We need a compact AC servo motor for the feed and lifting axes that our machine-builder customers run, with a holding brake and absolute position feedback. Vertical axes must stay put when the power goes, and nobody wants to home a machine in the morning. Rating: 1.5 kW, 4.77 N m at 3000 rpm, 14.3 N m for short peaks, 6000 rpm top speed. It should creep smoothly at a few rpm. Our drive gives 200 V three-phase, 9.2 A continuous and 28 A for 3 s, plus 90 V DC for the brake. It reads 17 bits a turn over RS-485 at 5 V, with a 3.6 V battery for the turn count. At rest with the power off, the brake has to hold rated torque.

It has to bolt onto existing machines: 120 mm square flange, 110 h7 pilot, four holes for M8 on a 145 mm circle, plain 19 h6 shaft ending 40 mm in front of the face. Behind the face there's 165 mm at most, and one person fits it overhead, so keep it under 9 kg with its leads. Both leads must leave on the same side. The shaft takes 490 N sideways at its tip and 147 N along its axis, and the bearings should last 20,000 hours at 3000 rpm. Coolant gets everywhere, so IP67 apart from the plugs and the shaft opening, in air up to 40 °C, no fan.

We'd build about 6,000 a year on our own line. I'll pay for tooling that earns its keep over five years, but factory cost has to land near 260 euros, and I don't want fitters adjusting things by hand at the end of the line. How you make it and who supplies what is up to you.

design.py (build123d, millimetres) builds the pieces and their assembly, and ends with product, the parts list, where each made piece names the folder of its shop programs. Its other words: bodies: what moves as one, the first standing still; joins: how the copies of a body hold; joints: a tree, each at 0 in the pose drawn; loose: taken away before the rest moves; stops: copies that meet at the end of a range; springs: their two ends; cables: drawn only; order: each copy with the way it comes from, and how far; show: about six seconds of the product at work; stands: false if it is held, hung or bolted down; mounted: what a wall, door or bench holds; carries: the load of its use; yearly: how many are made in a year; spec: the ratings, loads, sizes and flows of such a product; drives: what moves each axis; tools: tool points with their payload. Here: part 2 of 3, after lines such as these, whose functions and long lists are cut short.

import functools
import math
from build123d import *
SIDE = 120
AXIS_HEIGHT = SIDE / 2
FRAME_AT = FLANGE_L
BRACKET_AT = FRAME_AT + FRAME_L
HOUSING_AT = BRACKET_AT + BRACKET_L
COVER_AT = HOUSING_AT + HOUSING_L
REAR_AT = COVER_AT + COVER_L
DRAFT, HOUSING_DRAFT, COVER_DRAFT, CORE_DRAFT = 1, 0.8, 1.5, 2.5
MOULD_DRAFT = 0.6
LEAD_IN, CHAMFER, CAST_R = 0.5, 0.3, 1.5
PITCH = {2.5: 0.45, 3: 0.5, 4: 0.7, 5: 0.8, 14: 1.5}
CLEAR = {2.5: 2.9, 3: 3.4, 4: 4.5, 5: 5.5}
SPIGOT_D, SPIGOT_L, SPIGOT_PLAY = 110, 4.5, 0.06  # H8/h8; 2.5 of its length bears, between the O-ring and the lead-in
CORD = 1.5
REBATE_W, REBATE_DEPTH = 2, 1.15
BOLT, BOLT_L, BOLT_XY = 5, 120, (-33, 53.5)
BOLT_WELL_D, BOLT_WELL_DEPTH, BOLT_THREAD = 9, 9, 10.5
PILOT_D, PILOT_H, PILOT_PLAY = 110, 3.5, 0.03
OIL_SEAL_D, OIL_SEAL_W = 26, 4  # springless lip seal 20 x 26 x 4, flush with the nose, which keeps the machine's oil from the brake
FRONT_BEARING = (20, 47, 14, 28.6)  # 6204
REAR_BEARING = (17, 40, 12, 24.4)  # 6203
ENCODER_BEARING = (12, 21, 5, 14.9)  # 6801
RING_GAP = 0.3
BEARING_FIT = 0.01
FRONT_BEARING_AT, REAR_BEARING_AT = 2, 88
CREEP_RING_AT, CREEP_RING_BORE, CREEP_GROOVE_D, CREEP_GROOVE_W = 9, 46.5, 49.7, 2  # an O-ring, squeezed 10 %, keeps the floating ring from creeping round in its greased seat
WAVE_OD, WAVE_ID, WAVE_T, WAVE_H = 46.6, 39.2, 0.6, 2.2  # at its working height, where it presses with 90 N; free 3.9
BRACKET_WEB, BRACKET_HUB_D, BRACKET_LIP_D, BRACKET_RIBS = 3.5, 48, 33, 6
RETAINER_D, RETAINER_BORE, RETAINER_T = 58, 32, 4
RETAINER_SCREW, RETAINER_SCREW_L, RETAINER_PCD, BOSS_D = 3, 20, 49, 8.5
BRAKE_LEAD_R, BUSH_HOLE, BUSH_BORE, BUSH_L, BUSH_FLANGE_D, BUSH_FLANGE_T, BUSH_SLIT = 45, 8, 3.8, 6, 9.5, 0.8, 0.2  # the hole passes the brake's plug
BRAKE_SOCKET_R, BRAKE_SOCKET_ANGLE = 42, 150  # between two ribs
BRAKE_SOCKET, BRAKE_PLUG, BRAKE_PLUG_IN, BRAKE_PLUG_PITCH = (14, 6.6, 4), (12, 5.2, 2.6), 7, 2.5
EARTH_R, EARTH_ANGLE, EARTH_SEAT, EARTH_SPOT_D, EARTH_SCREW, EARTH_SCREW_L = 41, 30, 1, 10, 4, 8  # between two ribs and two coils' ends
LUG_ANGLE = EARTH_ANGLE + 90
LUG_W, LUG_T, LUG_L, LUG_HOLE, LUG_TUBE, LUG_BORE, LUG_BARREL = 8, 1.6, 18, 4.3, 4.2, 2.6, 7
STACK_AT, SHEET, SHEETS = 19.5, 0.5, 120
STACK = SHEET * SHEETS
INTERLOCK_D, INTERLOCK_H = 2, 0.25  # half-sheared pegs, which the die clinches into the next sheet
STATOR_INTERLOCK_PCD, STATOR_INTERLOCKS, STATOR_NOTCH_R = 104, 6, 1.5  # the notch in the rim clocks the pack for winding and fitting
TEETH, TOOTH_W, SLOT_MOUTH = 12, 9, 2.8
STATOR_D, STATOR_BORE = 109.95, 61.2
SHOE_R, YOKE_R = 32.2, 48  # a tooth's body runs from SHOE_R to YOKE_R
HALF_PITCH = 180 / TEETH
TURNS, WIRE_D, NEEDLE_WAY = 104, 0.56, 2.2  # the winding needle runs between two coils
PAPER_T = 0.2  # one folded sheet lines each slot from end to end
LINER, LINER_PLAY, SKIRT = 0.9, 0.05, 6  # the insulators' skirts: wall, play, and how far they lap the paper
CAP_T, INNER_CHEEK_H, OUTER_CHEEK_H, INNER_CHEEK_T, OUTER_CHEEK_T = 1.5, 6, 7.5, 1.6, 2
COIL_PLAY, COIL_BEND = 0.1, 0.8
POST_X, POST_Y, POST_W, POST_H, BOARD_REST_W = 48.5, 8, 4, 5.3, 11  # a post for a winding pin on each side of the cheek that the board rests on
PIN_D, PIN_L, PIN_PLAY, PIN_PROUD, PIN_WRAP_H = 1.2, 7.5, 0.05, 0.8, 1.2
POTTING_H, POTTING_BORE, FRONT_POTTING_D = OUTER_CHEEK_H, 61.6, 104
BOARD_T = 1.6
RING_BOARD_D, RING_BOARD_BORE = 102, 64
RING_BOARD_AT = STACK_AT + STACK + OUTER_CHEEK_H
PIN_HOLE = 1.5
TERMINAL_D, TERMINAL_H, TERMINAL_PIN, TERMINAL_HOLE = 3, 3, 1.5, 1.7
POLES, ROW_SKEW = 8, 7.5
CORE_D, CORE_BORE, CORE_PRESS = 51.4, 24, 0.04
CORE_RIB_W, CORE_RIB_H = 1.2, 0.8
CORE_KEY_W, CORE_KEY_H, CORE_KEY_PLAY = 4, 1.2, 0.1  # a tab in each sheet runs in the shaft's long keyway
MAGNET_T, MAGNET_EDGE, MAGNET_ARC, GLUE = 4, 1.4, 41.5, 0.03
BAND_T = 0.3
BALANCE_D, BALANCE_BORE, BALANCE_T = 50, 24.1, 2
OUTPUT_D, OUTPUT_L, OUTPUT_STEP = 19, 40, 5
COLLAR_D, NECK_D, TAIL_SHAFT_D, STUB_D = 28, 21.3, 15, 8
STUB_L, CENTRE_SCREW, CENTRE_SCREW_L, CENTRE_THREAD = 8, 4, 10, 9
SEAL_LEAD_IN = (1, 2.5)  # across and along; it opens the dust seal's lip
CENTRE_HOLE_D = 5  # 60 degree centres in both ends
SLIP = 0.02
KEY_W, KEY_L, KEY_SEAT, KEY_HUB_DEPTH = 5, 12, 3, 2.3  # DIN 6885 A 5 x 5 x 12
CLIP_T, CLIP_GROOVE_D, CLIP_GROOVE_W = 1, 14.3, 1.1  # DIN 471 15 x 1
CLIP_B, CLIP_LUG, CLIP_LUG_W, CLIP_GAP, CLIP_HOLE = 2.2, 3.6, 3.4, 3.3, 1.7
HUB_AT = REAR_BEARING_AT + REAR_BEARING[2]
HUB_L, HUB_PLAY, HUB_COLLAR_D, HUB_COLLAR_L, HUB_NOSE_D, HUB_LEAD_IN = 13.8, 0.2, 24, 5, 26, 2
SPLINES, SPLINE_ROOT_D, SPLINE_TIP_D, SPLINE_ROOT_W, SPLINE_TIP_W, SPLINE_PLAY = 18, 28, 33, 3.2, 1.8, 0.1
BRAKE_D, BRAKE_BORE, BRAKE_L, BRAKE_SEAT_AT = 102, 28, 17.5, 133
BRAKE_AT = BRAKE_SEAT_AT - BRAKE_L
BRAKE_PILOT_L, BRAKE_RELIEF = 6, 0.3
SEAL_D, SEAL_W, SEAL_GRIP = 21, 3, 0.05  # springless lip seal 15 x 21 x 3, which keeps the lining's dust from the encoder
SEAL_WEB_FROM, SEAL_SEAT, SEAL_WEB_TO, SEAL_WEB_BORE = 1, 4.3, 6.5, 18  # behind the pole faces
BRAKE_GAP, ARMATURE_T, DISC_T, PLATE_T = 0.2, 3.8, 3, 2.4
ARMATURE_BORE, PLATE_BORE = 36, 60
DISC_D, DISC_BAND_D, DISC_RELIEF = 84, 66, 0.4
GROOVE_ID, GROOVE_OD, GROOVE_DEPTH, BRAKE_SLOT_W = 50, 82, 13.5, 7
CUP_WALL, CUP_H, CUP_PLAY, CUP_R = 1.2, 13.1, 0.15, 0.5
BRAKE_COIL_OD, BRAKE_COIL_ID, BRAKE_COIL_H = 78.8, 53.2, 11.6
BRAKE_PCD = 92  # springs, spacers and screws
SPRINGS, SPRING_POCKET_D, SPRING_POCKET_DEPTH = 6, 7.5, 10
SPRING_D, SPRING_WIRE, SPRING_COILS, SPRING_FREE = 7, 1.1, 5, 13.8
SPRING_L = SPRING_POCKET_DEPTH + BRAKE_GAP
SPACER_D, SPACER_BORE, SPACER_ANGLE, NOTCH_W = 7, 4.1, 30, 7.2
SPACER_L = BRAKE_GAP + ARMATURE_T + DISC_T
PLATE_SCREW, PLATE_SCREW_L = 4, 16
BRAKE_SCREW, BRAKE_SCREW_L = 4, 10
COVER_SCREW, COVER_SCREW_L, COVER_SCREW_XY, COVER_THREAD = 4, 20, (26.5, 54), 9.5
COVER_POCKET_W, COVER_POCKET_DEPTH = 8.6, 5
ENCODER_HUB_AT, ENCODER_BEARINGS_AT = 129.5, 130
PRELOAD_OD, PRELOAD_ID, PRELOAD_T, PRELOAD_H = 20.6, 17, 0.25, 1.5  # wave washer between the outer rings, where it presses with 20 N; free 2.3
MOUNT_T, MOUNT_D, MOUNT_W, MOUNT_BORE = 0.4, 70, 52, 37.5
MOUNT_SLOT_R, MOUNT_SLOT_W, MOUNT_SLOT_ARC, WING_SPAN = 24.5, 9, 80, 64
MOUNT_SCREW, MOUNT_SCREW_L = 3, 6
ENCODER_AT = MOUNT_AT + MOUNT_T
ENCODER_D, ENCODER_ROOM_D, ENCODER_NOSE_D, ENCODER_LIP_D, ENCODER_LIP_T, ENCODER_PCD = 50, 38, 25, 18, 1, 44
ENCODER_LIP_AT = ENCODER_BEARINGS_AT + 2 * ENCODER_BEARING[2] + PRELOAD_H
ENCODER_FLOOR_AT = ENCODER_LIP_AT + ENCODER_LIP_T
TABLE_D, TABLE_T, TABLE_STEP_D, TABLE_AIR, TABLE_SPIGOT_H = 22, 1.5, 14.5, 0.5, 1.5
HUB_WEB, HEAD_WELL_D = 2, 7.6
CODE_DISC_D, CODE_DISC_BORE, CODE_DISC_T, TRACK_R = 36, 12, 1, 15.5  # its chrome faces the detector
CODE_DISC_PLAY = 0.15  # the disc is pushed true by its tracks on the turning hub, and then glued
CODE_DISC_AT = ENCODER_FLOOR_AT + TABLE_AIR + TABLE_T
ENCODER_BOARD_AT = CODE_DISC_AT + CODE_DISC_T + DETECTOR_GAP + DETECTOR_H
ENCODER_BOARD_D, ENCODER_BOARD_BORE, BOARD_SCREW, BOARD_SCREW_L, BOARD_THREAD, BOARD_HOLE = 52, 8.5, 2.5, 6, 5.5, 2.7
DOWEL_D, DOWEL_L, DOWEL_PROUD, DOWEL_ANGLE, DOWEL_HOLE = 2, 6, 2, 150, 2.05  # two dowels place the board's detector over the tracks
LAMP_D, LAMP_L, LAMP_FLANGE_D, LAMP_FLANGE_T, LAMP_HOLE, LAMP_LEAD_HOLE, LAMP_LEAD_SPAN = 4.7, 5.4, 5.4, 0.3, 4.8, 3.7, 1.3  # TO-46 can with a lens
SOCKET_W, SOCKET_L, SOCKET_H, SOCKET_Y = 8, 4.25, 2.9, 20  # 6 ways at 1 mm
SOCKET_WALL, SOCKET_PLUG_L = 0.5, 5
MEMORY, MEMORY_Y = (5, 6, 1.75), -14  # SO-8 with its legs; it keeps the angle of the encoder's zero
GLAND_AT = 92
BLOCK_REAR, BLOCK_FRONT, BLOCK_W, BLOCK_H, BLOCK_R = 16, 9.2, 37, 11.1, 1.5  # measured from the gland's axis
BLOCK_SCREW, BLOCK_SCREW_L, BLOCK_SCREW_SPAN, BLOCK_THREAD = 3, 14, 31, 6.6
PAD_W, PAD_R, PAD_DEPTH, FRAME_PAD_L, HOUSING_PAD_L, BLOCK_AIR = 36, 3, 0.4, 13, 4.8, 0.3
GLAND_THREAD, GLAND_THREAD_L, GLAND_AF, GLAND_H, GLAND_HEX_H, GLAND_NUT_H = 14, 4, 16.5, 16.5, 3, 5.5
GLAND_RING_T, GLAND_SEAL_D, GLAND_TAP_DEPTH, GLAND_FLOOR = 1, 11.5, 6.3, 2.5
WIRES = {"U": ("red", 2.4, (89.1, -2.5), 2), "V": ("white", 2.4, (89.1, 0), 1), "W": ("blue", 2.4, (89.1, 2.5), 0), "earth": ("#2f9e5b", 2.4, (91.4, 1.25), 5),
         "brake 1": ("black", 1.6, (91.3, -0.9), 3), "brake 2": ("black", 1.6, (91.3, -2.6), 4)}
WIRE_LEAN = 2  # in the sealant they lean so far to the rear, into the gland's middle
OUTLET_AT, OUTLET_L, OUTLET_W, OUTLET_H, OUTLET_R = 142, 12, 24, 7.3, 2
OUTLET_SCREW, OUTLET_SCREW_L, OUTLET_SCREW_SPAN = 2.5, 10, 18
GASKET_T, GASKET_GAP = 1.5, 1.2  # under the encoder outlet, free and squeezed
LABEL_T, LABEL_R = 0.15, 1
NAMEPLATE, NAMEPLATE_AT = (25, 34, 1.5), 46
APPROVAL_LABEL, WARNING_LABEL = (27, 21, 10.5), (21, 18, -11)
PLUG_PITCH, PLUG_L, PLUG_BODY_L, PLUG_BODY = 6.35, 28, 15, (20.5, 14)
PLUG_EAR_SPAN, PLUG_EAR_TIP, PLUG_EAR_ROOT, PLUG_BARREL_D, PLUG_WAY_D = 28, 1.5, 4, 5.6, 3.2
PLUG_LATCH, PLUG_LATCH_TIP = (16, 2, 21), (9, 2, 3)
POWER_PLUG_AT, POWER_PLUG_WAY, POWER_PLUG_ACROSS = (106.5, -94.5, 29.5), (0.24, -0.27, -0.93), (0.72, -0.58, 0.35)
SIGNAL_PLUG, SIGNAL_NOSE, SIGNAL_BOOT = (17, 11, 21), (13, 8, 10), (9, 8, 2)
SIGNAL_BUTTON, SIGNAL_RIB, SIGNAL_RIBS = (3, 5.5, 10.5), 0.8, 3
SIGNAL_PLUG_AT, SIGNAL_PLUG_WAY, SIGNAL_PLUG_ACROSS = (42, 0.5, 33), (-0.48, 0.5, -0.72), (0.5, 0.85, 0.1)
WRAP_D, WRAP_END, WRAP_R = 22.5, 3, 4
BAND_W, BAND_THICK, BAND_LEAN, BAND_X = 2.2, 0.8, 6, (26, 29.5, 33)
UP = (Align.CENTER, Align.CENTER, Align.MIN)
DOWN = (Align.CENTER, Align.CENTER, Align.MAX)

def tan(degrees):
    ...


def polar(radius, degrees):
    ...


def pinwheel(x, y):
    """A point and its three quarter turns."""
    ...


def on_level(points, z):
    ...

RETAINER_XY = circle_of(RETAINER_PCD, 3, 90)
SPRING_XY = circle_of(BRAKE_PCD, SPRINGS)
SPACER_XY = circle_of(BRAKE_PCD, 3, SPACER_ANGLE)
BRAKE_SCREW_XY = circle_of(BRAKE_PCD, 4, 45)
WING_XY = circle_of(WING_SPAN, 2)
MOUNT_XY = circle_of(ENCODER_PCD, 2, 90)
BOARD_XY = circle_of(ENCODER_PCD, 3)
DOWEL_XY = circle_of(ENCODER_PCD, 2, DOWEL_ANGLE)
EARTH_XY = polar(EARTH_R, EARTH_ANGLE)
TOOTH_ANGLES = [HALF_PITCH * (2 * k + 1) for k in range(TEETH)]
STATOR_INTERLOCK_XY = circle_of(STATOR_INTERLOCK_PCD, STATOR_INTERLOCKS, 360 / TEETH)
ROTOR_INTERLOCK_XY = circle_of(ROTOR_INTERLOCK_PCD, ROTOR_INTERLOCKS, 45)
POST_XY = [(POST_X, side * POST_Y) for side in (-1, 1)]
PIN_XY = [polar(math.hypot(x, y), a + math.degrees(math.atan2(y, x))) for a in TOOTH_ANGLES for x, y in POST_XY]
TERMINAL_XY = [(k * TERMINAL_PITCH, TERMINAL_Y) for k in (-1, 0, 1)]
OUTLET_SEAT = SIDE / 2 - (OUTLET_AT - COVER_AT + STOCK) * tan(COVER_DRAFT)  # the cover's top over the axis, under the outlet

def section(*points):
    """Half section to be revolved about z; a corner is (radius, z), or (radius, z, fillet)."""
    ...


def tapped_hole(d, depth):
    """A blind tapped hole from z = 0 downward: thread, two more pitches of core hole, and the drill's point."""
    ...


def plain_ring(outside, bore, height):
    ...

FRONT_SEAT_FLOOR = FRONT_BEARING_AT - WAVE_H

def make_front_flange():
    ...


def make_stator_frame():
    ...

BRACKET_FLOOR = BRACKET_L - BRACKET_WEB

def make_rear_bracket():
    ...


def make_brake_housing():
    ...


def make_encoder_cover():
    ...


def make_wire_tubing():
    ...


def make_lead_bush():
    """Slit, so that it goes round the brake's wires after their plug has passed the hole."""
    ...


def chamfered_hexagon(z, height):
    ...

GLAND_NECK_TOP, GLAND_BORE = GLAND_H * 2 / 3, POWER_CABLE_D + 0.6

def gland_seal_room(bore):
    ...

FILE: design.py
def make_gland_nut():
    foot = GLAND_HEX_H + 0.5
    with BuildPart() as nut:
        with Locations((0, 0, foot)):
            Cylinder(GLAND_AF / 2 - 0.1, GLAND_H - foot, align=UP)
        fillet(nut.edges().sort_by(Axis.Z)[-1], 2.8)
        add(chamfered_hexagon(foot, GLAND_NUT_H))
        Cylinder(GLAND_THREAD / 2, GLAND_NECK_TOP + 0.5, align=UP, mode=Mode.SUBTRACT)
        revolve(gland_seal_room(0), Axis.Z, mode=Mode.SUBTRACT)
        Hole(GLAND_BORE / 2)
    return nut.part


SEALANT_TOP = BLOCK_H + GLAND_HEX_H


def make_gland_sealant():
    """Resin round and between the six wires, up to the sleeve; its head under the gland takes a pull on them. It is built in the outlet's place."""
    well, foot, height = (GLAND_THREAD - PITCH[GLAND_THREAD]) / 2, BLOCK_H - GLAND_THREAD_L, SEALANT_TOP - GLAND_FLOOR
    with BuildPart() as resin:
        revolve(section((0, GLAND_FLOOR), (well, GLAND_FLOOR), (well, foot), (GLAND_BORE / 2, foot), (GLAND_BORE / 2, SEALANT_TOP), (0, SEALANT_TOP)), Axis.Z)
        with BuildSketch(Plane.XY.offset(GLAND_FLOOR)):
            for _, d, (depth, x), _ in WIRES.values():
                with Locations((GLAND_AT - depth, -x)):
                    Circle(d / 2)
        extrude(amount=math.hypot(WIRE_LEAN, height), dir=Vector(-WIRE_LEAN, 0, height).normalized(), mode=Mode.SUBTRACT)
    return resin.part


def label(width, height):
    with BuildPart() as film:
        with BuildSketch():
            RectangleRounded(width, height, LABEL_R)
        extrude(amount=LABEL_T)
    return film.part


def make_nameplate():
    return label(*NAMEPLATE[:2])


def make_approval_label():
    return label(*APPROVAL_LABEL[:2])


def make_warning_label():
    return label(*WARNING_LABEL[:2])


# ---------------------------------------------------------------- stator; a tooth points along x
def slot_edge(x, gap):
    """Half width of a tooth's sector at x, gap short of the slot's middle."""
    return x * tan(HALF_PITCH) - gap / math.cos(math.radians(HALF_PITCH))


def across_slot(half):
    """Corners beside the tooth at 0 degrees that end in the slot's middle, and their mirror image beside the tooth at 30."""
    return half + [polar(math.hypot(x, y), 2 * HALF_PITCH - math.degrees(math.atan2(y, x))) for x, y in half[-2::-1]]


def slot_lining(offset, mouth=NEEDLE_WAY):
    """A slot's corners from shoe to shoe, offset from the iron."""
    inner, outer, side = SHOE_R + offset, YOKE_R - offset, TOOTH_W / 2 + offset
    return across_slot([(inner, slot_edge(inner, mouth / 2)), (inner, side), (outer, side), (outer, slot_edge(outer, 0))])


def slot_outline():
    """One slot, from its mouth in the bore round to its mouth."""
    inside = STATOR_BORE / 2 - 2
    return across_slot([(inside, slot_edge(inside, SLOT_MOUTH / 2)), *slot_lining(0, SLOT_MOUTH)[:4]])


def interlocked(blank, points):
    """A sheet with a pit below and a peg above at each point."""
    with BuildPart() as sheet:
        extrude(blank, SHEET)
        with Locations(on_level(points, SHEET)):
            Cylinder(INTERLOCK_D / 2, INTERLOCK_H, align=UP)
        with Locations(points):
            Cylinder(INTERLOCK_D / 2, INTERLOCK_H, align=UP, mode=Mode.SUBTRACT)
    return sheet.part


def pierced(blank, points):
    """A pack's end sheet: it takes the last pegs in holes and has none of its own, so the packs part in the die."""
    with BuildPart() as sheet:
        extrude(blank, SHEET)
        with Locations(points):
            Hole(INTERLOCK_D / 2)
    return sheet.part


def stator_blank():
    with BuildSketch() as blank:
        Circle(STATOR_D / 2)
        Circle(STATOR_BORE / 2, mode=Mode.SUBTRACT)
        with PolarLocations(0, TEETH):
            Polygon(*slot_outline(), align=None, mode=Mode.SUBTRACT)
        with Locations((STATOR_D / 2, 0)):
            Circle(STATOR_NOTCH_R, mode=Mode.SUBTRACT)
    return blank.sketch


def make_stator_lamination():
    return interlocked(stator_blank(), STATOR_INTERLOCK_XY)


def make_stator_end_lamination():
    return pierced(stator_blank(), STATOR_INTERLOCK_XY)


def make_slot_paper():
    with BuildPart() as paper:
        with BuildSketch():
            Polygon(*slot_lining(0), *slot_lining(PAPER_T)[::-1], align=None)
        extrude(amount=STACK, dir=(0, 0, 1))
    return paper.part


SKIRT_FROM = PAPER_T + LINER_PLAY
WINDOW_IN, WINDOW_OUT, WINDOW_SIDE = SHOE_R + SKIRT_FROM + LINER, YOKE_R - SKIRT_FROM - LINER, TOOTH_W / 2 + SKIRT_FROM + LINER
PIN_FOOT = OUTER_CHEEK_H + BOARD_T + PIN_PROUD - PIN_L


def liner_corners(z):
    """Section of the skirt in the half slot at +y, at depth z below the cap: four corners against the paper, then four toward the coil."""
    lean = z * tan(MOULD_DRAFT)
    inner, outer, side = SHOE_R + SKIRT_FROM + lean, YOKE_R - SKIRT_FROM - lean, TOOTH_W / 2 + SKIRT_FROM + lean
    near, far = slot_edge(SHOE_R, NEEDLE_WAY / 2) - lean, slot_edge(WINDOW_OUT, NEEDLE_WAY / 2) - lean
    return [(inner, near), (inner, side), (outer, side), (outer, far), (outer - LINER, far), (outer - LINER, side + LINER), (inner + LINER, side + LINER), (inner + LINER, near)]


def skirt(corners, side):
    """A drafted skirt below z = 0, through the corners that the function gives for each depth."""
    with BuildPart() as wall:
        for z in (0, SKIRT):
            with BuildSketch(Plane.XY.offset(-z)):
                Polygon(*[(x, side * y) for x, y in corners(z)][::side], align=None)
        loft(ruled=True)
    return wall.part


@functools.cache
def make_tooth_insulator():
    """A cap with two cheeks and two posts on the tooth's end at z = 0, and skirts that reach into the slot paper below it."""
    inner, outer = WINDOW_IN - INNER_CHEEK_T, WINDOW_OUT + OUTER_CHEEK_T
    near, far = liner_corners(0)[0][1], liner_corners(0)[3][1]
    walls = [(inner, WINDOW_IN, 0, 2 * near, INNER_CHEEK_H), (WINDOW_OUT, outer, 0, 2 * far, POST_H), (WINDOW_OUT, outer, 0, BOARD_REST_W, OUTER_CHEEK_H),
             *((WINDOW_OUT, 2 * x - WINDOW_OUT, y, POST_W, POST_H) for x, y in POST_XY)]
    with BuildPart() as insulator:
        with BuildSketch():
            with Locations(((inner + outer) / 2, 0)):
                Rectangle(outer - inner - 1, 2 * WINDOW_SIDE)
        extrude(amount=CAP_T)
        fillet(insulator.faces().sort_by(Axis.Z)[-1].edges().filter_by(Axis.X), COIL_BEND)
        for x0, x1, y, width, height in walls:
            with BuildSketch():
                with Locations(((x0 + x1) / 2, y)):
                    Rectangle(x1 - x0, width)
            extrude(amount=height, taper=MOULD_DRAFT)
        with Locations(on_level(POST_XY, POST_H)):
            Hole((PIN_D + PIN_PLAY) / 2, POST_H - PIN_FOOT)
        for side in (1, -1):
            add(skirt(liner_corners, side))
    return insulator.part


def make_winding_pin():
    with BuildPart() as pin:
        Cylinder(PIN_D / 2, PIN_L, align=UP)
        chamfer(pin.edges().sort_by(Axis.Z)[-1], CHAMFER)
    return pin.part


@functools.cache
def make_stator_coil():
    """The turns round one tooth, as one body; z = 0 is the stack's front face. Both wire ends are wrapped round their pins at the rear."""
    side, length, wrap = WINDOW_SIDE + COIL_PLAY, STACK + 2 * CAP_T, STACK + POST_H + LINER_PLAY
    with BuildPart() as coil:
        for x in (WINDOW_IN + COIL_PLAY, WINDOW_OUT - COIL_PLAY):
            build = slot_edge(x, NEEDLE_WAY / 2) - side
            with BuildSketch(Plane.YZ.offset(x)):
                with Locations((0, STACK / 2)):
                    RectangleRounded(2 * (side + build), length + 2 * build, build + COIL_BEND)
        loft()
        with BuildSketch(Plane.YZ):
            with Locations((0, STACK / 2)):
                RectangleRounded(2 * side, length, COIL_BEND)
        extrude(amount=YOKE_R, mode=Mode.SUBTRACT)
        with Locations(on_level(POST_XY, wrap)):
            Box(POST_X - WINDOW_OUT + 2 * COIL_PLAY, WIRE_D, WIRE_D, align=(Align.MAX, Align.CENTER, Align.MIN))
            Cylinder(PIN_D / 2 + WIRE_D, PIN_WRAP_H, align=UP)
            Hole(PIN_D / 2, PIN_WRAP_H)
    return coil.part


def make_potting():
    """Resin cast round the coil ends, through the slots and up to the connection board, which it holds; it leads the coils' heat to the frame. z = 0 is the stack's front face."""
    with BuildPart() as resin:
        for z, outside in ((-POTTING_H, FRONT_POTTING_D), (STACK, SPIGOT_D)):
            with Locations((0, 0, z)):
                add(plain_ring(outside, POTTING_BORE, POTTING_H))
        with PolarLocations(POTTING_BORE / 2 + LINER_PLAY, TEETH):
            Box(YOKE_R + LINER - POTTING_BORE / 2, NEEDLE_WAY - LINER_PLAY, STACK, align=(Align.MIN, Align.CENTER, Align.MIN))
        with BuildSketch(Plane.XY.offset(SKIRT)):
            with PolarLocations(0, TEETH, HALF_PITCH):
                Polygon(*slot_lining(PAPER_T), align=None)
        extrude(amount=STACK - 2 * SKIRT, dir=(0, 0, 1))
        with PolarLocations(0, TEETH, HALF_PITCH):
            add(make_stator_coil(), mode=Mode.SUBTRACT)
            add(make_tooth_insulator(), rotation=(180, 0, 0), mode=Mode.SUBTRACT)
            with Locations((0, 0, STACK)):
                add(make_tooth_insulator(), mode=Mode.SUBTRACT)
        with Locations(on_level(PIN_XY, STACK + PIN_FOOT)):
            Cylinder((PIN_D + PIN_PLAY) / 2, PIN_L, align=UP, mode=Mode.SUBTRACT)
        with Locations(on_level(TERMINAL_XY, STACK + POTTING_H + BOARD_T)):
            add(make_phase_terminal(), mode=Mode.SUBTRACT)
    return resin.part


def make_connection_board():
    with BuildPart() as board:
        add(plain_ring(RING_BOARD_D, RING_BOARD_BORE, BOARD_T))
        with Locations(PIN_XY):
            Hole(PIN_HOLE / 2)
        with Locations(TERMINAL_XY):
            Hole(TERMINAL_HOLE / 2)
    return board.part


def make_phase_terminal():
    with BuildPart() as terminal:
        Cylinder(TERMINAL_D / 2, TERMINAL_H, align=UP)
        Cylinder(TERMINAL_PIN / 2, BOARD_T + 0.3, align=DOWN)
    return terminal.part


def make_earth_lug():
    end = LUG_L - LUG_W / 2
    with BuildPart() as lug:
        with BuildSketch():
            Circle(LUG_W / 2)
            Rectangle(end - LUG_BARREL + 1, LUG_TUBE, align=(Align.MIN, Align.CENTER))
            Circle(LUG_HOLE / 2, mode=Mode.SUBTRACT)
        extrude(amount=LUG_T)
        with BuildSketch(Plane.YZ.offset(end)):
            with Locations((0, LUG_TUBE / 2 + 0.05)):
                Circle(LUG_TUBE / 2)
                Circle(LUG_BORE / 2, mode=Mode.SUBTRACT)
        extrude(amount=-LUG_BARREL)
    return lug.part


BRAKE_PAIR_L = BRAKE_SOCKET[0] + BRAKE_PLUG[0] - BRAKE_PLUG_IN


def make_brake_plug(play=0):
    """It goes in along +x; the origin lies under the middle of the mated pair."""
    length, width, height = BRAKE_PLUG
    with BuildPart() as plug:
        with Locations((-BRAKE_PAIR_L / 2, 0, BRAKE_SOCKET[2] / 2)):
            Box(length, width + 2 * play, height, align=(Align.MIN, Align.CENTER, Align.CENTER))
        chamfer(plug.edges().filter_by(Axis.X).group_by(Axis.Z)[-1], 2 * CHAMFER)  # keys it
    return plug.part


def make_brake_socket():
    with BuildPart() as socket:
        with Locations((BRAKE_PAIR_L / 2, 0)):
            Box(*BRAKE_SOCKET, align=(Align.MAX, Align.CENTER, Align.MIN))
        add(make_brake_plug(-SLIP), mode=Mode.SUBTRACT)
    return socket.part


# ---------------------------------------------------------------- rotor
SHAFT_END_AT = ENCODER_HUB_AT + STUB_L
CLIP_AT = HUB_AT + HUB_L + HUB_PLAY
KEY_AT = (HUB_AT + CLIP_AT) / 2
CORE_SEAT_END = STACK_AT + STACK + BALANCE_T + 1
CORE_KEYWAY_FLOOR = CORE_BORE / 2 - CORE_KEY_H - CORE_KEY_PLAY
CORE_KEYWAY_AT, CORE_KEYWAY_END = STACK_AT - BALANCE_T + 0.2, CORE_SEAT_END + CORE_KEY_W / 2
# diameter of each step of the shaft, and the depth at which it ends
SHAFT_STEPS = [(OUTPUT_D - 0.01, -OUTPUT_STEP), (FRONT_BEARING[0] + BEARING_FIT, FRONT_BEARING_AT + FRONT_BEARING[2]), (COLLAR_D, STACK_AT - BALANCE_T),
               (CORE_BORE + CORE_PRESS, CORE_SEAT_END), (NECK_D, REAR_BEARING_AT), (REAR_BEARING[0] + BEARING_FIT, HUB_AT - 0.2),
               (TAIL_SHAFT_D - SLIP, ENCODER_HUB_AT), (STUB_D - SLIP, SHAFT_END_AT)]


def shaft_profile():
    """The shaft's outline (radius, depth) from the output end, with a lead-in on each step."""
    r = SHAFT_STEPS[0][0] / 2
    points = [(r - 2 * LEAD_IN, -OUTPUT_L), (r, 2 * LEAD_IN - OUTPUT_L)]
    for (d, z), (following, _) in zip(SHAFT_STEPS, SHAFT_STEPS[1:] + [(0, 0)]):
        r, s = d / 2, following / 2
        if s < r:
            across, along = SEAL_LEAD_IN if z == ENCODER_HUB_AT else (CHAMFER, CHAMFER)
            points += [(r, z - along), (r - across, z), (s, z)]
        elif s - r < 2 * LEAD_IN:
            points += [(r, z), (s, z + 2 * LEAD_IN)]
        else:
            points += [(r, z), (s - CHAMFER, z), (s, z + CHAMFER)]
    return points[:-1]


def make_shaft():
    centre = CENTRE_HOLE_D / 2 / tan(30)
    with BuildPart() as shaft:
        revolve(section((0, centre - OUTPUT_L), (CENTRE_HOLE_D / 2, -OUTPUT_L), *shaft_profile(), (CENTRE_HOLE_D / 2, SHAFT_END_AT), (0, SHAFT_END_AT - centre)), Axis.Z)
        with Locations((0, 0, CLIP_AT)):
            add(plain_ring(NECK_D, CLIP_GROOVE_D, CLIP_GROOVE_W), mode=Mode.SUBTRACT)
        with BuildSketch(Plane.YZ.offset(TAIL_SHAFT_D / 2 - KEY_SEAT)):
            with Locations((0, KEY_AT)):
                SlotOverall(KEY_L, KEY_W, rotation=90)
        extrude(amount=KEY_W, mode=Mode.SUBTRACT)
        with BuildSketch(Plane.YZ.offset(CORE_KEYWAY_FLOOR)):
            with Locations((0, (CORE_KEYWAY_AT + CORE_KEYWAY_END) / 2)):
                SlotOverall(CORE_KEYWAY_END - CORE_KEYWAY_AT, CORE_KEY_W, rotation=90)
        extrude(amount=CORE_KEY_W, mode=Mode.SUBTRACT)
        with Locations((0, 0, SHAFT_END_AT)):
            add(tapped_hole(CENTRE_SCREW, CENTRE_THREAD), mode=Mode.SUBTRACT)
    return shaft.part


def rotor_blank():
    """The poles lie half the rows' offset beside the tab, so a pack that is turned over serves the second row."""
    with BuildSketch() as blank:
        Circle(CORE_D / 2)
        with PolarLocations(CORE_D / 2, POLES, 180 / POLES - ROW_SKEW / 2):
            Rectangle(2 * CORE_RIB_H, CORE_RIB_W)  # ribs that locate the magnets
        Circle(CORE_BORE / 2, mode=Mode.SUBTRACT)
        with Locations((CORE_BORE / 2, 0)):
            Rectangle(2 * CORE_KEY_H, CORE_KEY_W - CORE_KEY_PLAY)
    return blank.sketch


def make_rotor_lamination():
    return interlocked(rotor_blank(), ROTOR_INTERLOCK_XY)


def make_rotor_end_lamination():
    return pierced(rotor_blank(), ROTOR_INTERLOCK_XY)


def make_magnet():
    """An arc that is thick in the middle and thin at its edges, for a sine-shaped field."""
    r, half = CORE_D / 2 + GLUE, MAGNET_ARC / 2
    with BuildPart() as magnet:
        with BuildSketch():
            with BuildLine():
                ThreePointArc(polar(r, -half), (r, 0), polar(r, half))
                Line(polar(r, half), polar(r + MAGNET_EDGE, half))
                ThreePointArc(polar(r + MAGNET_EDGE, half), (CORE_D / 2 + MAGNET_T, 0), polar(r + MAGNET_EDGE, -half))
                Line(polar(r + MAGNET_EDGE, -half), polar(r, -half))
            make_face()
        extrude(amount=STACK / 2)
    return magnet.part


def make_magnet_band():
    return plain_ring(CORE_D + 2 * (MAGNET_T + BAND_T), CORE_D + 2 * MAGNET_T, STACK)


def make_balance_ring():
    return plain_ring(BALANCE_D, BALANCE_BORE, BALANCE_T)


def bearing_inner(size):
    bore, _, width, shoulder = size
    with BuildPart() as ring:
        add(plain_ring(shoulder, bore, width))
        chamfer(ring.edges().filter_by(GeomType.CIRCLE).sort_by(SortBy.RADIUS)[:2], CHAMFER)
    return ring.part


def bearing_outer(size):
    """The outer ring, with balls and seals as one."""
    _, outside, width, shoulder = size
    with BuildPart() as ring:
        add(plain_ring(outside, shoulder + 2 * RING_GAP, width))
        chamfer(ring.edges().filter_by(GeomType.CIRCLE).sort_by(SortBy.RADIUS)[-2:], CHAMFER)
    return ring.part


def wave_washer(outside, bore, thickness, height):
    wave = (height - thickness) / 2
    rims = [Edge.make_spline([(*polar(d / 2, a), wave + wave * math.cos(math.radians(3 * a))) for a in range(0, 360, 10)], periodic=True) for d in (bore, outside)]
    with BuildPart() as washer:
        extrude(Face.make_surface_from_curves(*rims), amount=thickness, dir=(0, 0, 1))
    return washer.part


def make_wave_washer():
    return wave_washer(WAVE_OD, WAVE_ID, WAVE_T, WAVE_H)


def make_bearing_retainer():
    with BuildPart() as plate:
        add(plain_ring(RETAINER_D, RETAINER_BORE, RETAINER_T))
        with Locations(RETAINER_XY):
            Hole(RETAINER_SCREW / 2)
    return plate.part


# ---------------------------------------------------------------- brake
def spline_outline(play=0):
    """Corners of the hub's teeth; with play, of the gaps in the friction disc."""
    root, tip = SPLINE_ROOT_D / 2 + play, SPLINE_TIP_D / 2 + play
    tooth = [(root, -SPLINE_ROOT_W / 2 - play / 2), (tip, -SPLINE_TIP_W / 2 - play / 2), (tip, SPLINE_TIP_W / 2 + play / 2), (root, SPLINE_ROOT_W / 2 + play / 2)]
    return [polar(r, 360 * k / SPLINES + math.degrees(w / r)) for k in range(SPLINES) for r, w in tooth]


def make_brake_hub():
    nose, tip = HUB_NOSE_D / 2, SPLINE_TIP_D / 2
    with BuildPart() as hub:
        Cylinder(HUB_COLLAR_D / 2, HUB_COLLAR_L, align=UP)
        with BuildSketch(Plane.XY.offset(HUB_COLLAR_L)):
            Polygon(*spline_outline(), align=None)
        extrude(amount=HUB_L - HUB_COLLAR_L)
        # lead-in that lifts the friction disc to the middle and finds its teeth
        revolve(section((nose, HUB_L), (tip, HUB_L - HUB_LEAD_IN), (tip, HUB_L)), Axis.Z, mode=Mode.SUBTRACT)
        with BuildSketch():
            Circle(TAIL_SHAFT_D / 2)
            Rectangle(TAIL_SHAFT_D / 2 + KEY_HUB_DEPTH, KEY_W + SLIP, align=(Align.MIN, Align.CENTER))
        extrude(amount=HUB_L, mode=Mode.SUBTRACT)
    return hub.part


def make_hub_key():
    with BuildPart() as key:
        with BuildSketch():
            SlotOverall(KEY_L, KEY_W)
        extrude(amount=KEY_W)
        chamfer(key.edges().group_by(Axis.Z)[0] + key.edges().group_by(Axis.Z)[-1], CHAMFER)
    return key.part


def make_circlip():
    inner, across = CLIP_GROOVE_D / 2, (CLIP_GAP + CLIP_LUG_W) / 2
    down = math.sqrt((inner + CLIP_LUG - CLIP_HOLE) ** 2 - across**2)
    with BuildPart() as clip:
        with BuildSketch():
            with Locations((0, 0.2 * CLIP_B)):
                Circle(inner + 0.8 * CLIP_B)
            with Locations((-across, -0.6 * inner), (across, -0.6 * inner)):
                Rectangle(CLIP_LUG_W, inner + CLIP_LUG, align=(Align.CENTER, Align.MAX))
            Circle(inner + CLIP_LUG, mode=Mode.INTERSECT)
            Circle(inner, mode=Mode.SUBTRACT)
            Rectangle(CLIP_GAP, inner + 2 * CLIP_LUG, align=(Align.CENTER, Align.MAX), mode=Mode.SUBTRACT)
            with Locations((-across, -down), (across, -down)):
                Circle(CLIP_HOLE / 2, mode=Mode.SUBTRACT)
        extrude(amount=CLIP_T)
    return clip.part


def make_friction_disc():
    band, rim = DISC_BAND_D / 2, DISC_D / 2
    with BuildPart() as disc:
        revolve(section((0, DISC_RELIEF), (band - 1, DISC_RELIEF), (band, 0), (rim, 0), (rim, DISC_T), (band, DISC_T), (band - 1, DISC_T - DISC_RELIEF), (0, DISC_T - DISC_RELIEF)), Axis.Z)
        with BuildSketch():
            Polygon(*spline_outline(SPLINE_PLAY), align=None)
        extrude(amount=DISC_T, mode=Mode.SUBTRACT)
    return disc.part


def notched_plate(bore, notch_angles, thickness):
    """A brake plate whose rim notches pass the spacers or the coil's leads."""
    with BuildPart() as plate:
        with BuildSketch():
            Circle(BRAKE_D / 2)
            Circle(bore / 2, mode=Mode.SUBTRACT)
            with Locations([Rot(0, 0, a) * Pos(BRAKE_PCD / 2 + NOTCH_W, 0) for a in notch_angles]):
                SlotCenterToCenter(2 * NOTCH_W, NOTCH_W, mode=Mode.SUBTRACT)
        extrude(amount=thickness)
    return plate.part


ARMATURE_NOTCHES = [SPACER_ANGLE + 60 * k for k in range(6)]
PLATE_NOTCHES = ARMATURE_NOTCHES[1::2]


def make_armature():
    return notched_plate(ARMATURE_BORE, ARMATURE_NOTCHES, ARMATURE_T)


def make_brake_plate():
    with BuildPart() as plate:
        add(notched_plate(PLATE_BORE, PLATE_NOTCHES, PLATE_T))
        with Locations(SPACER_XY):
            Hole(CLEAR[PLATE_SCREW] / 2)
    return plate.part


# The brake body's bore, from the pole faces to the seal's shoulder and from there to the back
SEAL_BORE = [(BRAKE_BORE / 2, 0), (BRAKE_BORE / 2, SEAL_WEB_FROM), (SEAL_D / 2 + CHAMFER, SEAL_WEB_FROM), (SEAL_D / 2, SEAL_WEB_FROM + 2 * CHAMFER), (SEAL_D / 2, SEAL_SEAT), (SEAL_WEB_BORE / 2, SEAL_SEAT)]
BACK_BORE = [(BRAKE_BORE / 2, BRAKE_L), (BRAKE_BORE / 2, SEAL_WEB_TO), (SEAL_WEB_BORE / 2, SEAL_WEB_TO)]


def make_brake_body():
    pilot, step = (BRAKE_D - PILOT_PLAY) / 2, BRAKE_L - BRAKE_PILOT_L
    rim = pilot - BRAKE_RELIEF
    with BuildPart() as body:
        revolve(section(*SEAL_BORE[::-1], (rim - LEAD_IN, 0), (rim, LEAD_IN), (rim, step - BRAKE_RELIEF), (pilot, step), (pilot, BRAKE_L - LEAD_IN), (pilot - LEAD_IN, BRAKE_L), *BACK_BORE), Axis.Z)
        add(plain_ring(GROOVE_OD, GROOVE_ID, GROOVE_DEPTH), mode=Mode.SUBTRACT)
        with Locations((0, (GROOVE_OD + BRAKE_D) / 4)):
            Box(BRAKE_SLOT_W, GROOVE_OD - GROOVE_ID, GROOVE_DEPTH, align=UP, mode=Mode.SUBTRACT)  # way out for the coil's leads
        with Locations(SPRING_XY):
            Cylinder(SPRING_POCKET_D / 2, SPRING_POCKET_DEPTH, align=UP, mode=Mode.SUBTRACT)
        with Locations(SPACER_XY):
            Hole(PLATE_SCREW / 2)
        with Locations(BRAKE_SCREW_XY):
            Hole(BRAKE_SCREW / 2)
    return body.part


def lip_seal(shaft, seat, width):
    """Its open side is z = 0; lip and rim are drawn into the shaft and the seat that they press on."""
    lip, rim, wall = shaft / 2 - SEAL_GRIP, seat / 2 + SEAL_GRIP, (seat - shaft) / 8
    with BuildPart() as seal:
        revolve(section((rim, 0), (rim, width), (lip + wall, width), (lip, wall), (lip + wall / 2, wall / 2), (lip + 2 * wall, width - wall), (rim - wall, width - wall), (rim - wall, 0)), Axis.Z)
    return seal.part


def make_dust_seal():
    """Its open side faces the brake."""
    return lip_seal(TAIL_SHAFT_D, SEAL_D, SEAL_W)


def make_oil_seal():
    """Its open side faces the machine."""
    return lip_seal(FRONT_BEARING[0], OIL_SEAL_D, OIL_SEAL_W)


CUP_IN, CUP_OUT, CUP_LEAN = GROOVE_ID / 2 + CUP_PLAY, GROOVE_OD / 2 - CUP_PLAY, CUP_H * tan(MOULD_DRAFT)


def cup_room():
    """Section of the trough in the coil cup, whose rim is z = 0."""
    floor = CUP_H - CUP_WALL
    return section((CUP_IN + CUP_WALL, 0), (CUP_OUT - CUP_WALL, 0), (CUP_OUT - CUP_WALL - CUP_LEAN, floor, CUP_R), (CUP_IN + CUP_WALL + CUP_LEAN, floor, CUP_R))


def make_coil_cup():
    with BuildPart() as cup:
        revolve(section((CUP_IN, 0), (CUP_OUT, 0), (CUP_OUT - CUP_LEAN, CUP_H), (CUP_IN + CUP_LEAN, CUP_H)), Axis.Z)
        revolve(cup_room(), Axis.Z, mode=Mode.SUBTRACT)
        with BuildSketch():
            with Locations((0, CUP_OUT)):
                Rectangle(BRAKE_SLOT_W, 4 * CUP_WALL)
        extrude(amount=CUP_H - 2 * CUP_WALL, taper=DRAFT, mode=Mode.SUBTRACT)
    return cup.part


def make_brake_coil():
    with BuildPart() as coil:
        add(plain_ring(BRAKE_COIL_OD, BRAKE_COIL_ID, BRAKE_COIL_H))
        fillet(coil.edges().filter_by(GeomType.CIRCLE), CUP_R)
    return coil.part

def make_brake_potting():
    with BuildPart() as resin:
        revolve(cup_room(), Axis.Z)
        with Locations((0, 0, CUP_H - CUP_WALL - BRAKE_COIL_H)):
            add(make_brake_coil(), mode=Mode.SUBTRACT)
    return resin.part


def make_brake_spring():
    return plain_ring(SPRING_D, SPRING_D - 2 * SPRING_WIRE, SPRING_L)


def make_brake_spacer():
    with BuildPart() as spacer:
        add(plain_ring(SPACER_D, SPACER_BORE, SPACER_L))
        chamfer(spacer.edges().filter_by(GeomType.CIRCLE).sort_by(SortBy.RADIUS)[-2:], CHAMFER)
    return spacer.part


# ---------------------------------------------------------------- encoder
ENCODER_NOSE, ENCODER_LIP = ENCODER_BEARINGS_AT - ENCODER_AT, ENCODER_LIP_AT - ENCODER_AT
ENCODER_FLOOR, ENCODER_TOP = ENCODER_FLOOR_AT - ENCODER_AT, ENCODER_BOARD_AT - ENCODER_AT
LAMP_XY, LAMP_LEAD_XY = (-TRACK_R, 0), (-ENCODER_PCD / 2, 0)
LAMP_PAD_XY = [(LAMP_LEAD_XY[0], side * LAMP_LEAD_SPAN / 2) for side in (-1, 1)]


def make_encoder_body():
    seat = (ENCODER_BEARING[1] + SLIP) / 2
    with BuildPart() as body:
        revolve(section((seat + CHAMFER, ENCODER_NOSE), (ENCODER_NOSE_D / 2, ENCODER_NOSE), (ENCODER_NOSE_D / 2, 0), (ENCODER_D / 2, 0), (ENCODER_D / 2, ENCODER_TOP), (ENCODER_ROOM_D / 2, ENCODER_TOP),
                        (ENCODER_ROOM_D / 2, ENCODER_FLOOR), (ENCODER_LIP_D / 2, ENCODER_FLOOR), (ENCODER_LIP_D / 2, ENCODER_LIP), (seat, ENCODER_LIP), (seat, ENCODER_NOSE + CHAMFER)), Axis.Z)
        with Locations(LAMP_XY):
            Hole(LAMP_HOLE / 2)
        with Locations(LAMP_LEAD_XY):
            Hole(LAMP_LEAD_HOLE / 2)
        with Locations(on_level(BOARD_XY, ENCODER_TOP)):
            add(tapped_hole(BOARD_SCREW, BOARD_THREAD), mode=Mode.SUBTRACT)
        with Locations(MOUNT_XY):
            Hole(MOUNT_SCREW / 2)
        with Locations(DOWEL_XY):
            Hole(DOWEL_D / 2)
    return body.part


def make_preload_washer():
    return wave_washer(PRELOAD_OD, PRELOAD_ID, PRELOAD_T, PRELOAD_H)


def make_board_dowel():
    with BuildPart() as dowel:
        Cylinder(DOWEL_D / 2, DOWEL_L, align=UP)
        chamfer(dowel.edges().filter_by(GeomType.CIRCLE), DOWEL_D / 10)
    return dowel.part


TABLE_FOOT = ENCODER_LIP_AT - ENCODER_HUB_AT
TABLE_TOP = CODE_DISC_AT - ENCODER_HUB_AT
ENCODER_HUB_L, STUB_BORE_L = TABLE_TOP + TABLE_SPIGOT_H, STUB_L + 0.5


def make_encoder_hub():
    seat, spigot = (ENCODER_BEARING[0] - SLIP) / 2, CODE_DISC_BORE / 2 - CODE_DISC_PLAY
    with BuildPart() as hub:
        revolve(section((STUB_D / 2, 0), (seat - CHAMFER, 0), (seat, CHAMFER), (seat, TABLE_FOOT), (TABLE_STEP_D / 2, TABLE_FOOT), (TABLE_STEP_D / 2, TABLE_TOP - TABLE_T), (TABLE_D / 2, TABLE_TOP - TABLE_T),
                        (TABLE_D / 2, TABLE_TOP), (spigot, TABLE_TOP), (spigot, ENCODER_HUB_L - CHAMFER), (spigot - CHAMFER, ENCODER_HUB_L), (HEAD_WELL_D / 2, ENCODER_HUB_L), (HEAD_WELL_D / 2, STUB_BORE_L + HUB_WEB),
                        (CLEAR[CENTRE_SCREW] / 2, STUB_BORE_L + HUB_WEB), (CLEAR[CENTRE_SCREW] / 2, STUB_BORE_L), (STUB_D / 2, STUB_BORE_L)), Axis.Z)
    return hub.part


def make_code_disc():
    return plain_ring(CODE_DISC_D, CODE_DISC_BORE, CODE_DISC_T)


def make_encoder_lamp():
    with BuildPart() as lamp:
        Cylinder(LAMP_D / 2, LAMP_L, align=UP)
        fillet(lamp.edges().sort_by(Axis.Z)[-1], LAMP_D / 3)
        Cylinder(LAMP_FLANGE_D / 2, LAMP_FLANGE_T, align=UP)
    return lamp.part


def make_encoder_mount():
    """Winged spring plate: stiff against turning, soft along the shaft."""
    with BuildPart() as mount:
        with BuildSketch():
            Circle(MOUNT_D / 2)
            Rectangle(MOUNT_D + 1, MOUNT_W, mode=Mode.INTERSECT)
            Circle(MOUNT_BORE / 2, mode=Mode.SUBTRACT)
            for middle in (0, 180):
                SlotArc(Edge.make_circle(MOUNT_SLOT_R, start_angle=middle - MOUNT_SLOT_ARC / 2, end_angle=middle + MOUNT_SLOT_ARC / 2), MOUNT_SLOT_W, mode=Mode.SUBTRACT)
            with Locations(WING_XY + MOUNT_XY):
                Circle(CLEAR[MOUNT_SCREW] / 2, mode=Mode.SUBTRACT)
        extrude(amount=MOUNT_T)
    return mount.part


def make_encoder_board():
    with BuildPart() as board:
        add(plain_ring(ENCODER_BOARD_D, ENCODER_BOARD_BORE, BOARD_T))
        with Locations(BOARD_XY):
            Hole(BOARD_HOLE / 2)
        with Locations(DOWEL_XY):
            Hole(DOWEL_HOLE / 2)
    return board.part


def make_board_socket():
    with BuildPart() as socket:
        Box(SOCKET_W, SOCKET_L, SOCKET_H, align=(Align.CENTER, Align.MIN, Align.MIN))
        with Locations((0, 2 * SOCKET_WALL, SOCKET_WALL)):
            Box(SOCKET_W - 2 * SOCKET_WALL, SOCKET_L, SOCKET_H - 2 * SOCKET_WALL, align=(Align.CENTER, Align.MIN, Align.MIN), mode=Mode.SUBTRACT)
    return socket.part


def make_board_memory():
    with BuildPart() as memory:
        Box(*MEMORY, align=UP)
    return memory.part


def make_board_plug():
    with BuildPart() as plug:
        with Locations((0, 2 * SOCKET_WALL, SOCKET_WALL)):
            Box(SOCKET_W - 2 * SOCKET_WALL + 2 * SLIP, SOCKET_PLUG_L, SOCKET_H - 2 * SOCKET_WALL, align=(Align.CENTER, Align.MIN, Align.MIN))
    return plug.part


# ---------------------------------------------------------------- plugs, wrap and standard parts
PLUG_WAYS = [(i * PLUG_PITCH, j * PLUG_PITCH / 2) for j in (-1, 1) for i in (-1, 0, 1)]


def make_power_plug():
    """Six ways at 6.35 mm; the wires come in at z = 0."""
    with BuildPart() as plug:
        # a wedge-shaped ear at each end
        with BuildSketch(Plane.XZ):
            ear = [(PLUG_EAR_SPAN / 2, 0), (PLUG_EAR_SPAN / 2, PLUG_EAR_TIP), (PLUG_BODY[0] / 2, PLUG_EAR_ROOT)]
            Polygon(*ear, *[(-x, z) for x, z in ear[::-1]], align=None)
        extrude(amount=PLUG_BODY[1] / 2, both=True)
        with BuildSketch():
            RectangleRounded(*PLUG_BODY, 1.5)
        extrude(amount=PLUG_BODY_L)
        with Locations(PLUG_WAYS):
            Cylinder(PLUG_BARREL_D / 2, PLUG_L, align=UP)
        with Locations((0, PLUG_BODY[1] / 2 + 0.3, PLUG_L - 1)):
            Box(*PLUG_LATCH, align=DOWN)
            Box(*PLUG_LATCH_TIP, align=UP)
        with Locations(PLUG_WAYS):
            Cylinder(PLUG_WAY_D / 2, PLUG_L / 4, align=UP, mode=Mode.SUBTRACT)
        with Locations(on_level(PLUG_WAYS, PLUG_L)):
            Hole(PLUG_WAY_D / 2, PLUG_L / 3)
    return plug.part


def make_signal_plug():
    """Six ways in an IEEE 1394 shell; the cable comes in at z = 0."""
    with BuildPart() as plug:
        z = 0
        for width, height, length in (SIGNAL_BOOT, SIGNAL_PLUG, SIGNAL_NOSE):
            with BuildSketch(Plane.XY.offset(z)):
                RectangleRounded(width, height, 2)
            extrude(amount=length)
            z += length
        # ribbed latch buttons
        with Locations([(side * SIGNAL_PLUG[0] / 2, 0, z / 2) for side in (-1, 1)]):
            Box(*SIGNAL_BUTTON)
            with Locations([(0, 0, (2 * k + 0.5) * SIGNAL_RIB - SIGNAL_BUTTON[2] / 2) for k in range(SIGNAL_RIBS)]):
                Box(SIGNAL_BUTTON[0] + SIGNAL_RIB, SIGNAL_BUTTON[1], SIGNAL_RIB)
        with Locations((0, 0, z)):
            Box(SIGNAL_NOSE[0] - 3, SIGNAL_NOSE[1] - 3, SIGNAL_NOSE[2], mode=Mode.SUBTRACT)
    return plug.part


def make_shaft_wrap():
    with BuildPart() as wrap:
        Cylinder(WRAP_D / 2, OUTPUT_L - OUTPUT_STEP + WRAP_END, align=UP)
        fillet(wrap.edges().sort_by(Axis.Z)[-1], WRAP_R)
        Cylinder(OUTPUT_D / 2 + 0.05, OUTPUT_L - OUTPUT_STEP, align=UP, mode=Mode.SUBTRACT)
    return wrap.part


def make_rubber_band():
    with BuildPart() as band:
        Box(2 * WRAP_D, 2 * WRAP_D, BAND_W, rotation=(BAND_LEAN, 0, 0))
        Cylinder(WRAP_D / 2 + BAND_THICK, WRAP_D, mode=Mode.INTERSECT)
        Cylinder(WRAP_D / 2, WRAP_D, mode=Mode.SUBTRACT)
    return band.part


def o_ring(bore):
    with BuildPart() as ring:
        Torus((bore + CORD) / 2, CORD / 2)
    return ring.part


SOCKET_HEADS = {4: (7, 4, 3), 5: (8.5, 5, 4)}  # ISO 4762: diameter, height, key
PAN_HEADS = {2.5: (5, 2.1), 3: (5.6, 2.4), 4: (8, 3.1)}  # ISO 7045: diameter, height
BUTTON_HEADS = {4: (7.6, 2.2, 2.5)}  # ISO 7380: diameter, height, key
LOCK_WASHERS = {3: (6.2, 0.8), 4: (7.6, 0.9)}  # DIN 127 B, pressed flat: diameter, thickness


def shank(d, length):
    with BuildPart() as bolt:
        Cylinder(d / 2, length, align=DOWN)
        chamfer(bolt.edges().sort_by(Axis.Z)[0], 0.12 * d)
    return bolt.part


def socket_screw(d, length, heads=SOCKET_HEADS):
    head, height, key = heads[d]
    with BuildPart() as screw:
        Cylinder(head / 2, height, align=UP)
        fillet(screw.edges().sort_by(Axis.Z)[-1], 0.1 * d if heads is SOCKET_HEADS else 0.8 * height)
        add(shank(d, length))
        with BuildSketch(Plane.XY.offset(height)):
            RegularPolygon(key / 2, 6, major_radius=False)
        extrude(amount=-0.55 * height, mode=Mode.SUBTRACT)
    return screw.part


def pan_screw(d, length):
    head, height = PAN_HEADS[d]
    with BuildPart() as screw:
        Cylinder(head / 2, height, align=UP)
        fillet(screw.edges().sort_by(Axis.Z)[-1], 0.55 * height)
        add(shank(d, length))
        with BuildSketch(Plane.XY.offset(height)):
            Rectangle(0.5 * head, 0.12 * head)
            Rectangle(0.12 * head, 0.5 * head)
        extrude(amount=-0.6 * height, mode=Mode.SUBTRACT)
    return screw.part


def locked_screw(d, length):
    """A pan head screw with a captive spring washer, whose underside is z = 0."""
    outside, thickness = LOCK_WASHERS[d]
    with BuildPart() as screw:
        Cylinder(outside / 2, thickness, align=UP)
        with Locations((0, 0, thickness)):
            add(pan_screw(d, length))
    return screw.part


# ---------------------------------------------------------------- places in the motor
def at(depth, x=0, y=0, turn=0):
    """The place of a piece whose z points to the rear, depth behind the mounting face."""
    return Location(Plane(origin=(-depth, 0, AXIS_HEIGHT), x_dir=(0, -1, 0), z_dir=(-1, 0, 0))) * Pos(x, y) * Rot(0, 0, turn)


def facing_front(depth, x=0, y=0, turn=0):
    return at(depth, x, y, turn) * Rot(180, 0, 0)


def spot(depth, x=0, y=0):
    return [-depth, -x, AXIS_HEIGHT + y]


def aimed(origin, way, across):
    way, across = Vector(way).normalized(), Vector(across)
    return Location(Plane(origin=origin, x_dir=across - way * across.dot(way), z_dir=way))


BLOCK_PLACE = Pos(-GLAND_AT, 0, SIDE + BLOCK_AIR)
GLAND_PLACE = BLOCK_PLACE * Pos(0, 0, BLOCK_H)
OUTLET_PLACE = Pos(-OUTLET_AT, 0, AXIS_HEIGHT + OUTLET_SEAT) * Rot(0, -COVER_DRAFT, 0) * Pos(0, 0, GASKET_GAP)
POWER_PLUG_PLACE = aimed(POWER_PLUG_AT, POWER_PLUG_WAY, POWER_PLUG_ACROSS)
SIGNAL_PLUG_PLACE = aimed(SIGNAL_PLUG_AT, SIGNAL_PLUG_WAY, SIGNAL_PLUG_ACROSS)
LUG_PLACE = facing_front(BRACKET_AT + EARTH_SEAT, *EARTH_XY, LUG_ANGLE)
SOCKET_PLACE = at(ENCODER_BOARD_AT + BOARD_T, 0, SOCKET_Y)
BRAKE_PAIR_PLACE = facing_front(BRACKET_AT + BRACKET_FLOOR, *polar(BRAKE_SOCKET_R, BRAKE_SOCKET_ANGLE), BRAKE_SOCKET_ANGLE + 90)
ROTOR_PACK_PLACES = (at(STACK_AT), facing_front(STACK_AT + STACK))
ENCODER_BEARING_DEPTHS = (ENCODER_BEARINGS_AT, ENCODER_LIP_AT - ENCODER_BEARING[2])
RING_MIDDLE, ROW_SHEETS = REBATE_DEPTH / 2, SHEETS // 2

if __name__ == "__main__":
    stator_sheet, rotor_sheet, insulator, coil, magnet = make_stator_lamination(), make_rotor_lamination(), make_tooth_insulator(), make_stator_coil(), make_magnet()
    rotor_end, paper, pin, dowel = make_rotor_end_lamination(), make_slot_paper(), make_winding_pin(), make_board_dowel()
    joint_ring, balance_ring, terminal, band = o_ring(SPIGOT_D), make_balance_ring(), make_phase_terminal(), make_rubber_band()
    spring, spacer, small_inner, small_outer = make_brake_spring(), make_brake_spacer(), bearing_inner(ENCODER_BEARING), bearing_outer(ENCODER_BEARING)
    bolt, cover_screw, brake_screw = socket_screw(BOLT, BOLT_L), socket_screw(COVER_SCREW, COVER_SCREW_L), socket_screw(BRAKE_SCREW, BRAKE_SCREW_L)
    plate_screw, retainer_screw = socket_screw(PLATE_SCREW, PLATE_SCREW_L, BUTTON_HEADS), locked_screw(RETAINER_SCREW, RETAINER_SCREW_L)
    mount_screw, board_screw = locked_screw(MOUNT_SCREW, MOUNT_SCREW_L), pan_screw(BOARD_SCREW, BOARD_SCREW_L)
    block_screw, outlet_screw, tubing = locked_screw(BLOCK_SCREW, BLOCK_SCREW_L), pan_screw(OUTLET_SCREW, OUTLET_SCREW_L), make_wire_tubing()
    assembly = Compound(children=[
        at(0) * make_front_flange(),  # Front flange-1
        at(-PILOT_H) * make_oil_seal(),  # Oil seal-1
        at(FRAME_AT) * make_stator_frame(),  # Stator frame-1
        at(BRACKET_AT) * make_rear_bracket(),  # Rear bracket-1
        at(HOUSING_AT) * make_brake_housing(),  # Brake housing-1
        at(COVER_AT) * make_encoder_cover(),  # Encoder cover-1
        at(FRAME_AT - RING_MIDDLE) * joint_ring,  # Flange O-ring-1
        *[at(depth) * joint_ring for depth in (BRACKET_AT - RING_MIDDLE, HOUSING_AT + RING_MIDDLE, COVER_AT + RING_MIDDLE)],  # Housing O-ring
        *[at(COVER_AT - BOLT_WELL_DEPTH, *xy) * bolt for xy in pinwheel(*BOLT_XY)],  # Housing bolt
        *[at(REAR_AT - COVER_POCKET_DEPTH, *xy) * cover_screw for xy in pinwheel(*COVER_SCREW_XY)],  # Cover screw
        *[at(STACK_AT + k * SHEET, turn=HALF_PITCH) * stator_sheet for k in range(SHEETS - 1)],  # Stator lamination
        at(STACK_AT + STACK - SHEET, turn=HALF_PITCH) * make_stator_end_lamination(),  # Stator end lamination-1
        *[at(STACK_AT, turn=a) * paper for a in TOOTH_ANGLES],  # Slot paper
        *[facing_front(STACK_AT, turn=a) * insulator for a in TOOTH_ANGLES],  # Tooth insulator
        *[at(STACK_AT + STACK, turn=a) * insulator for a in TOOTH_ANGLES],  # Tooth insulator
        *[at(STACK_AT + STACK + PIN_FOOT, *xy) * pin for xy in PIN_XY],  # Winding pin
        *[at(STACK_AT, turn=a) * coil for a in TOOTH_ANGLES],  # Stator coil
        at(STACK_AT) * make_potting(),  # Potting-1
        at(RING_BOARD_AT) * make_connection_board(),  # Connection board-1
        *[at(RING_BOARD_AT + BOARD_T, *xy) * terminal for xy in TERMINAL_XY],  # Phase terminal
        facing_front(HOUSING_AT - BRACKET_WEB, 0, BRAKE_LEAD_R) * make_lead_bush(),  # Lead bush-1
        BRAKE_PAIR_PLACE * make_brake_socket(),  # Brake socket-1
        BRAKE_PAIR_PLACE * make_brake_plug(),  # Brake plug-1
        LUG_PLACE * make_earth_lug(),  # Earth lug-1
        LUG_PLACE * Pos(0, 0, LUG_T) * locked_screw(EARTH_SCREW, EARTH_SCREW_L),  # Earth screw-1
        at(0) * make_shaft(),  # Shaft-1
        *[place * Pos(0, 0, k * SHEET) * rotor_sheet for place in ROTOR_PACK_PLACES for k in range(ROW_SHEETS - 1)],  # Rotor lamination
        *[place * Pos(0, 0, STACK / 2 - SHEET) * rotor_end for place in ROTOR_PACK_PLACES],  # Rotor end lamination
        *[at(STACK_AT + row * STACK / 2, turn=(row - 0.5) * ROW_SKEW + 360 * k / POLES) * magnet for row in (0, 1) for k in range(POLES)],  # Magnet
        at(STACK_AT) * make_magnet_band(),  # Magnet band-1
        *[at(depth) * balance_ring for depth in (STACK_AT - BALANCE_T, STACK_AT + STACK)],  # Balance ring
        at(CREEP_RING_AT) * o_ring(CREEP_RING_BORE),  # Bearing O-ring-1
        at(FRONT_SEAT_FLOOR) * make_wave_washer(),  # Wave washer-1
        at(FRONT_BEARING_AT) * bearing_inner(FRONT_BEARING),  # Front bearing inner-1
        at(FRONT_BEARING_AT) * bearing_outer(FRONT_BEARING),  # Front bearing outer-1
        at(REAR_BEARING_AT) * bearing_inner(REAR_BEARING),  # Rear bearing inner-1
        at(REAR_BEARING_AT) * bearing_outer(REAR_BEARING),  # Rear bearing outer-1
        at(REAR_BEARING_AT - RETAINER_T) * make_bearing_retainer(),  # Bearing retainer-1
        *[at(HOUSING_AT, *xy) * retainer_screw for xy in RETAINER_XY],  # Retainer screw
        at(KEY_AT, TAIL_SHAFT_D / 2 - KEY_SEAT) * Rot(0, 90, 0) * make_hub_key(),  # Hub key-1
        at(HUB_AT) * make_brake_hub(),  # Brake hub-1
        at(CLIP_AT) * make_circlip(),  # Circlip-1
        at(BRAKE_AT) * make_brake_body(),  # Brake body-1
        at(BRAKE_AT + SEAL_SEAT - SEAL_W) * make_dust_seal(),  # Dust seal-1
        at(BRAKE_AT + GROOVE_DEPTH - CUP_H) * make_coil_cup(),  # Coil cup-1
        at(BRAKE_AT + GROOVE_DEPTH - CUP_WALL - BRAKE_COIL_H) * make_brake_coil(),  # Brake coil-1
        at(BRAKE_AT + GROOVE_DEPTH - CUP_H) * make_brake_potting(),  # Brake potting-1
        *[at(BRAKE_AT - BRAKE_GAP, *xy) * spring for xy in SPRING_XY],  # Brake spring
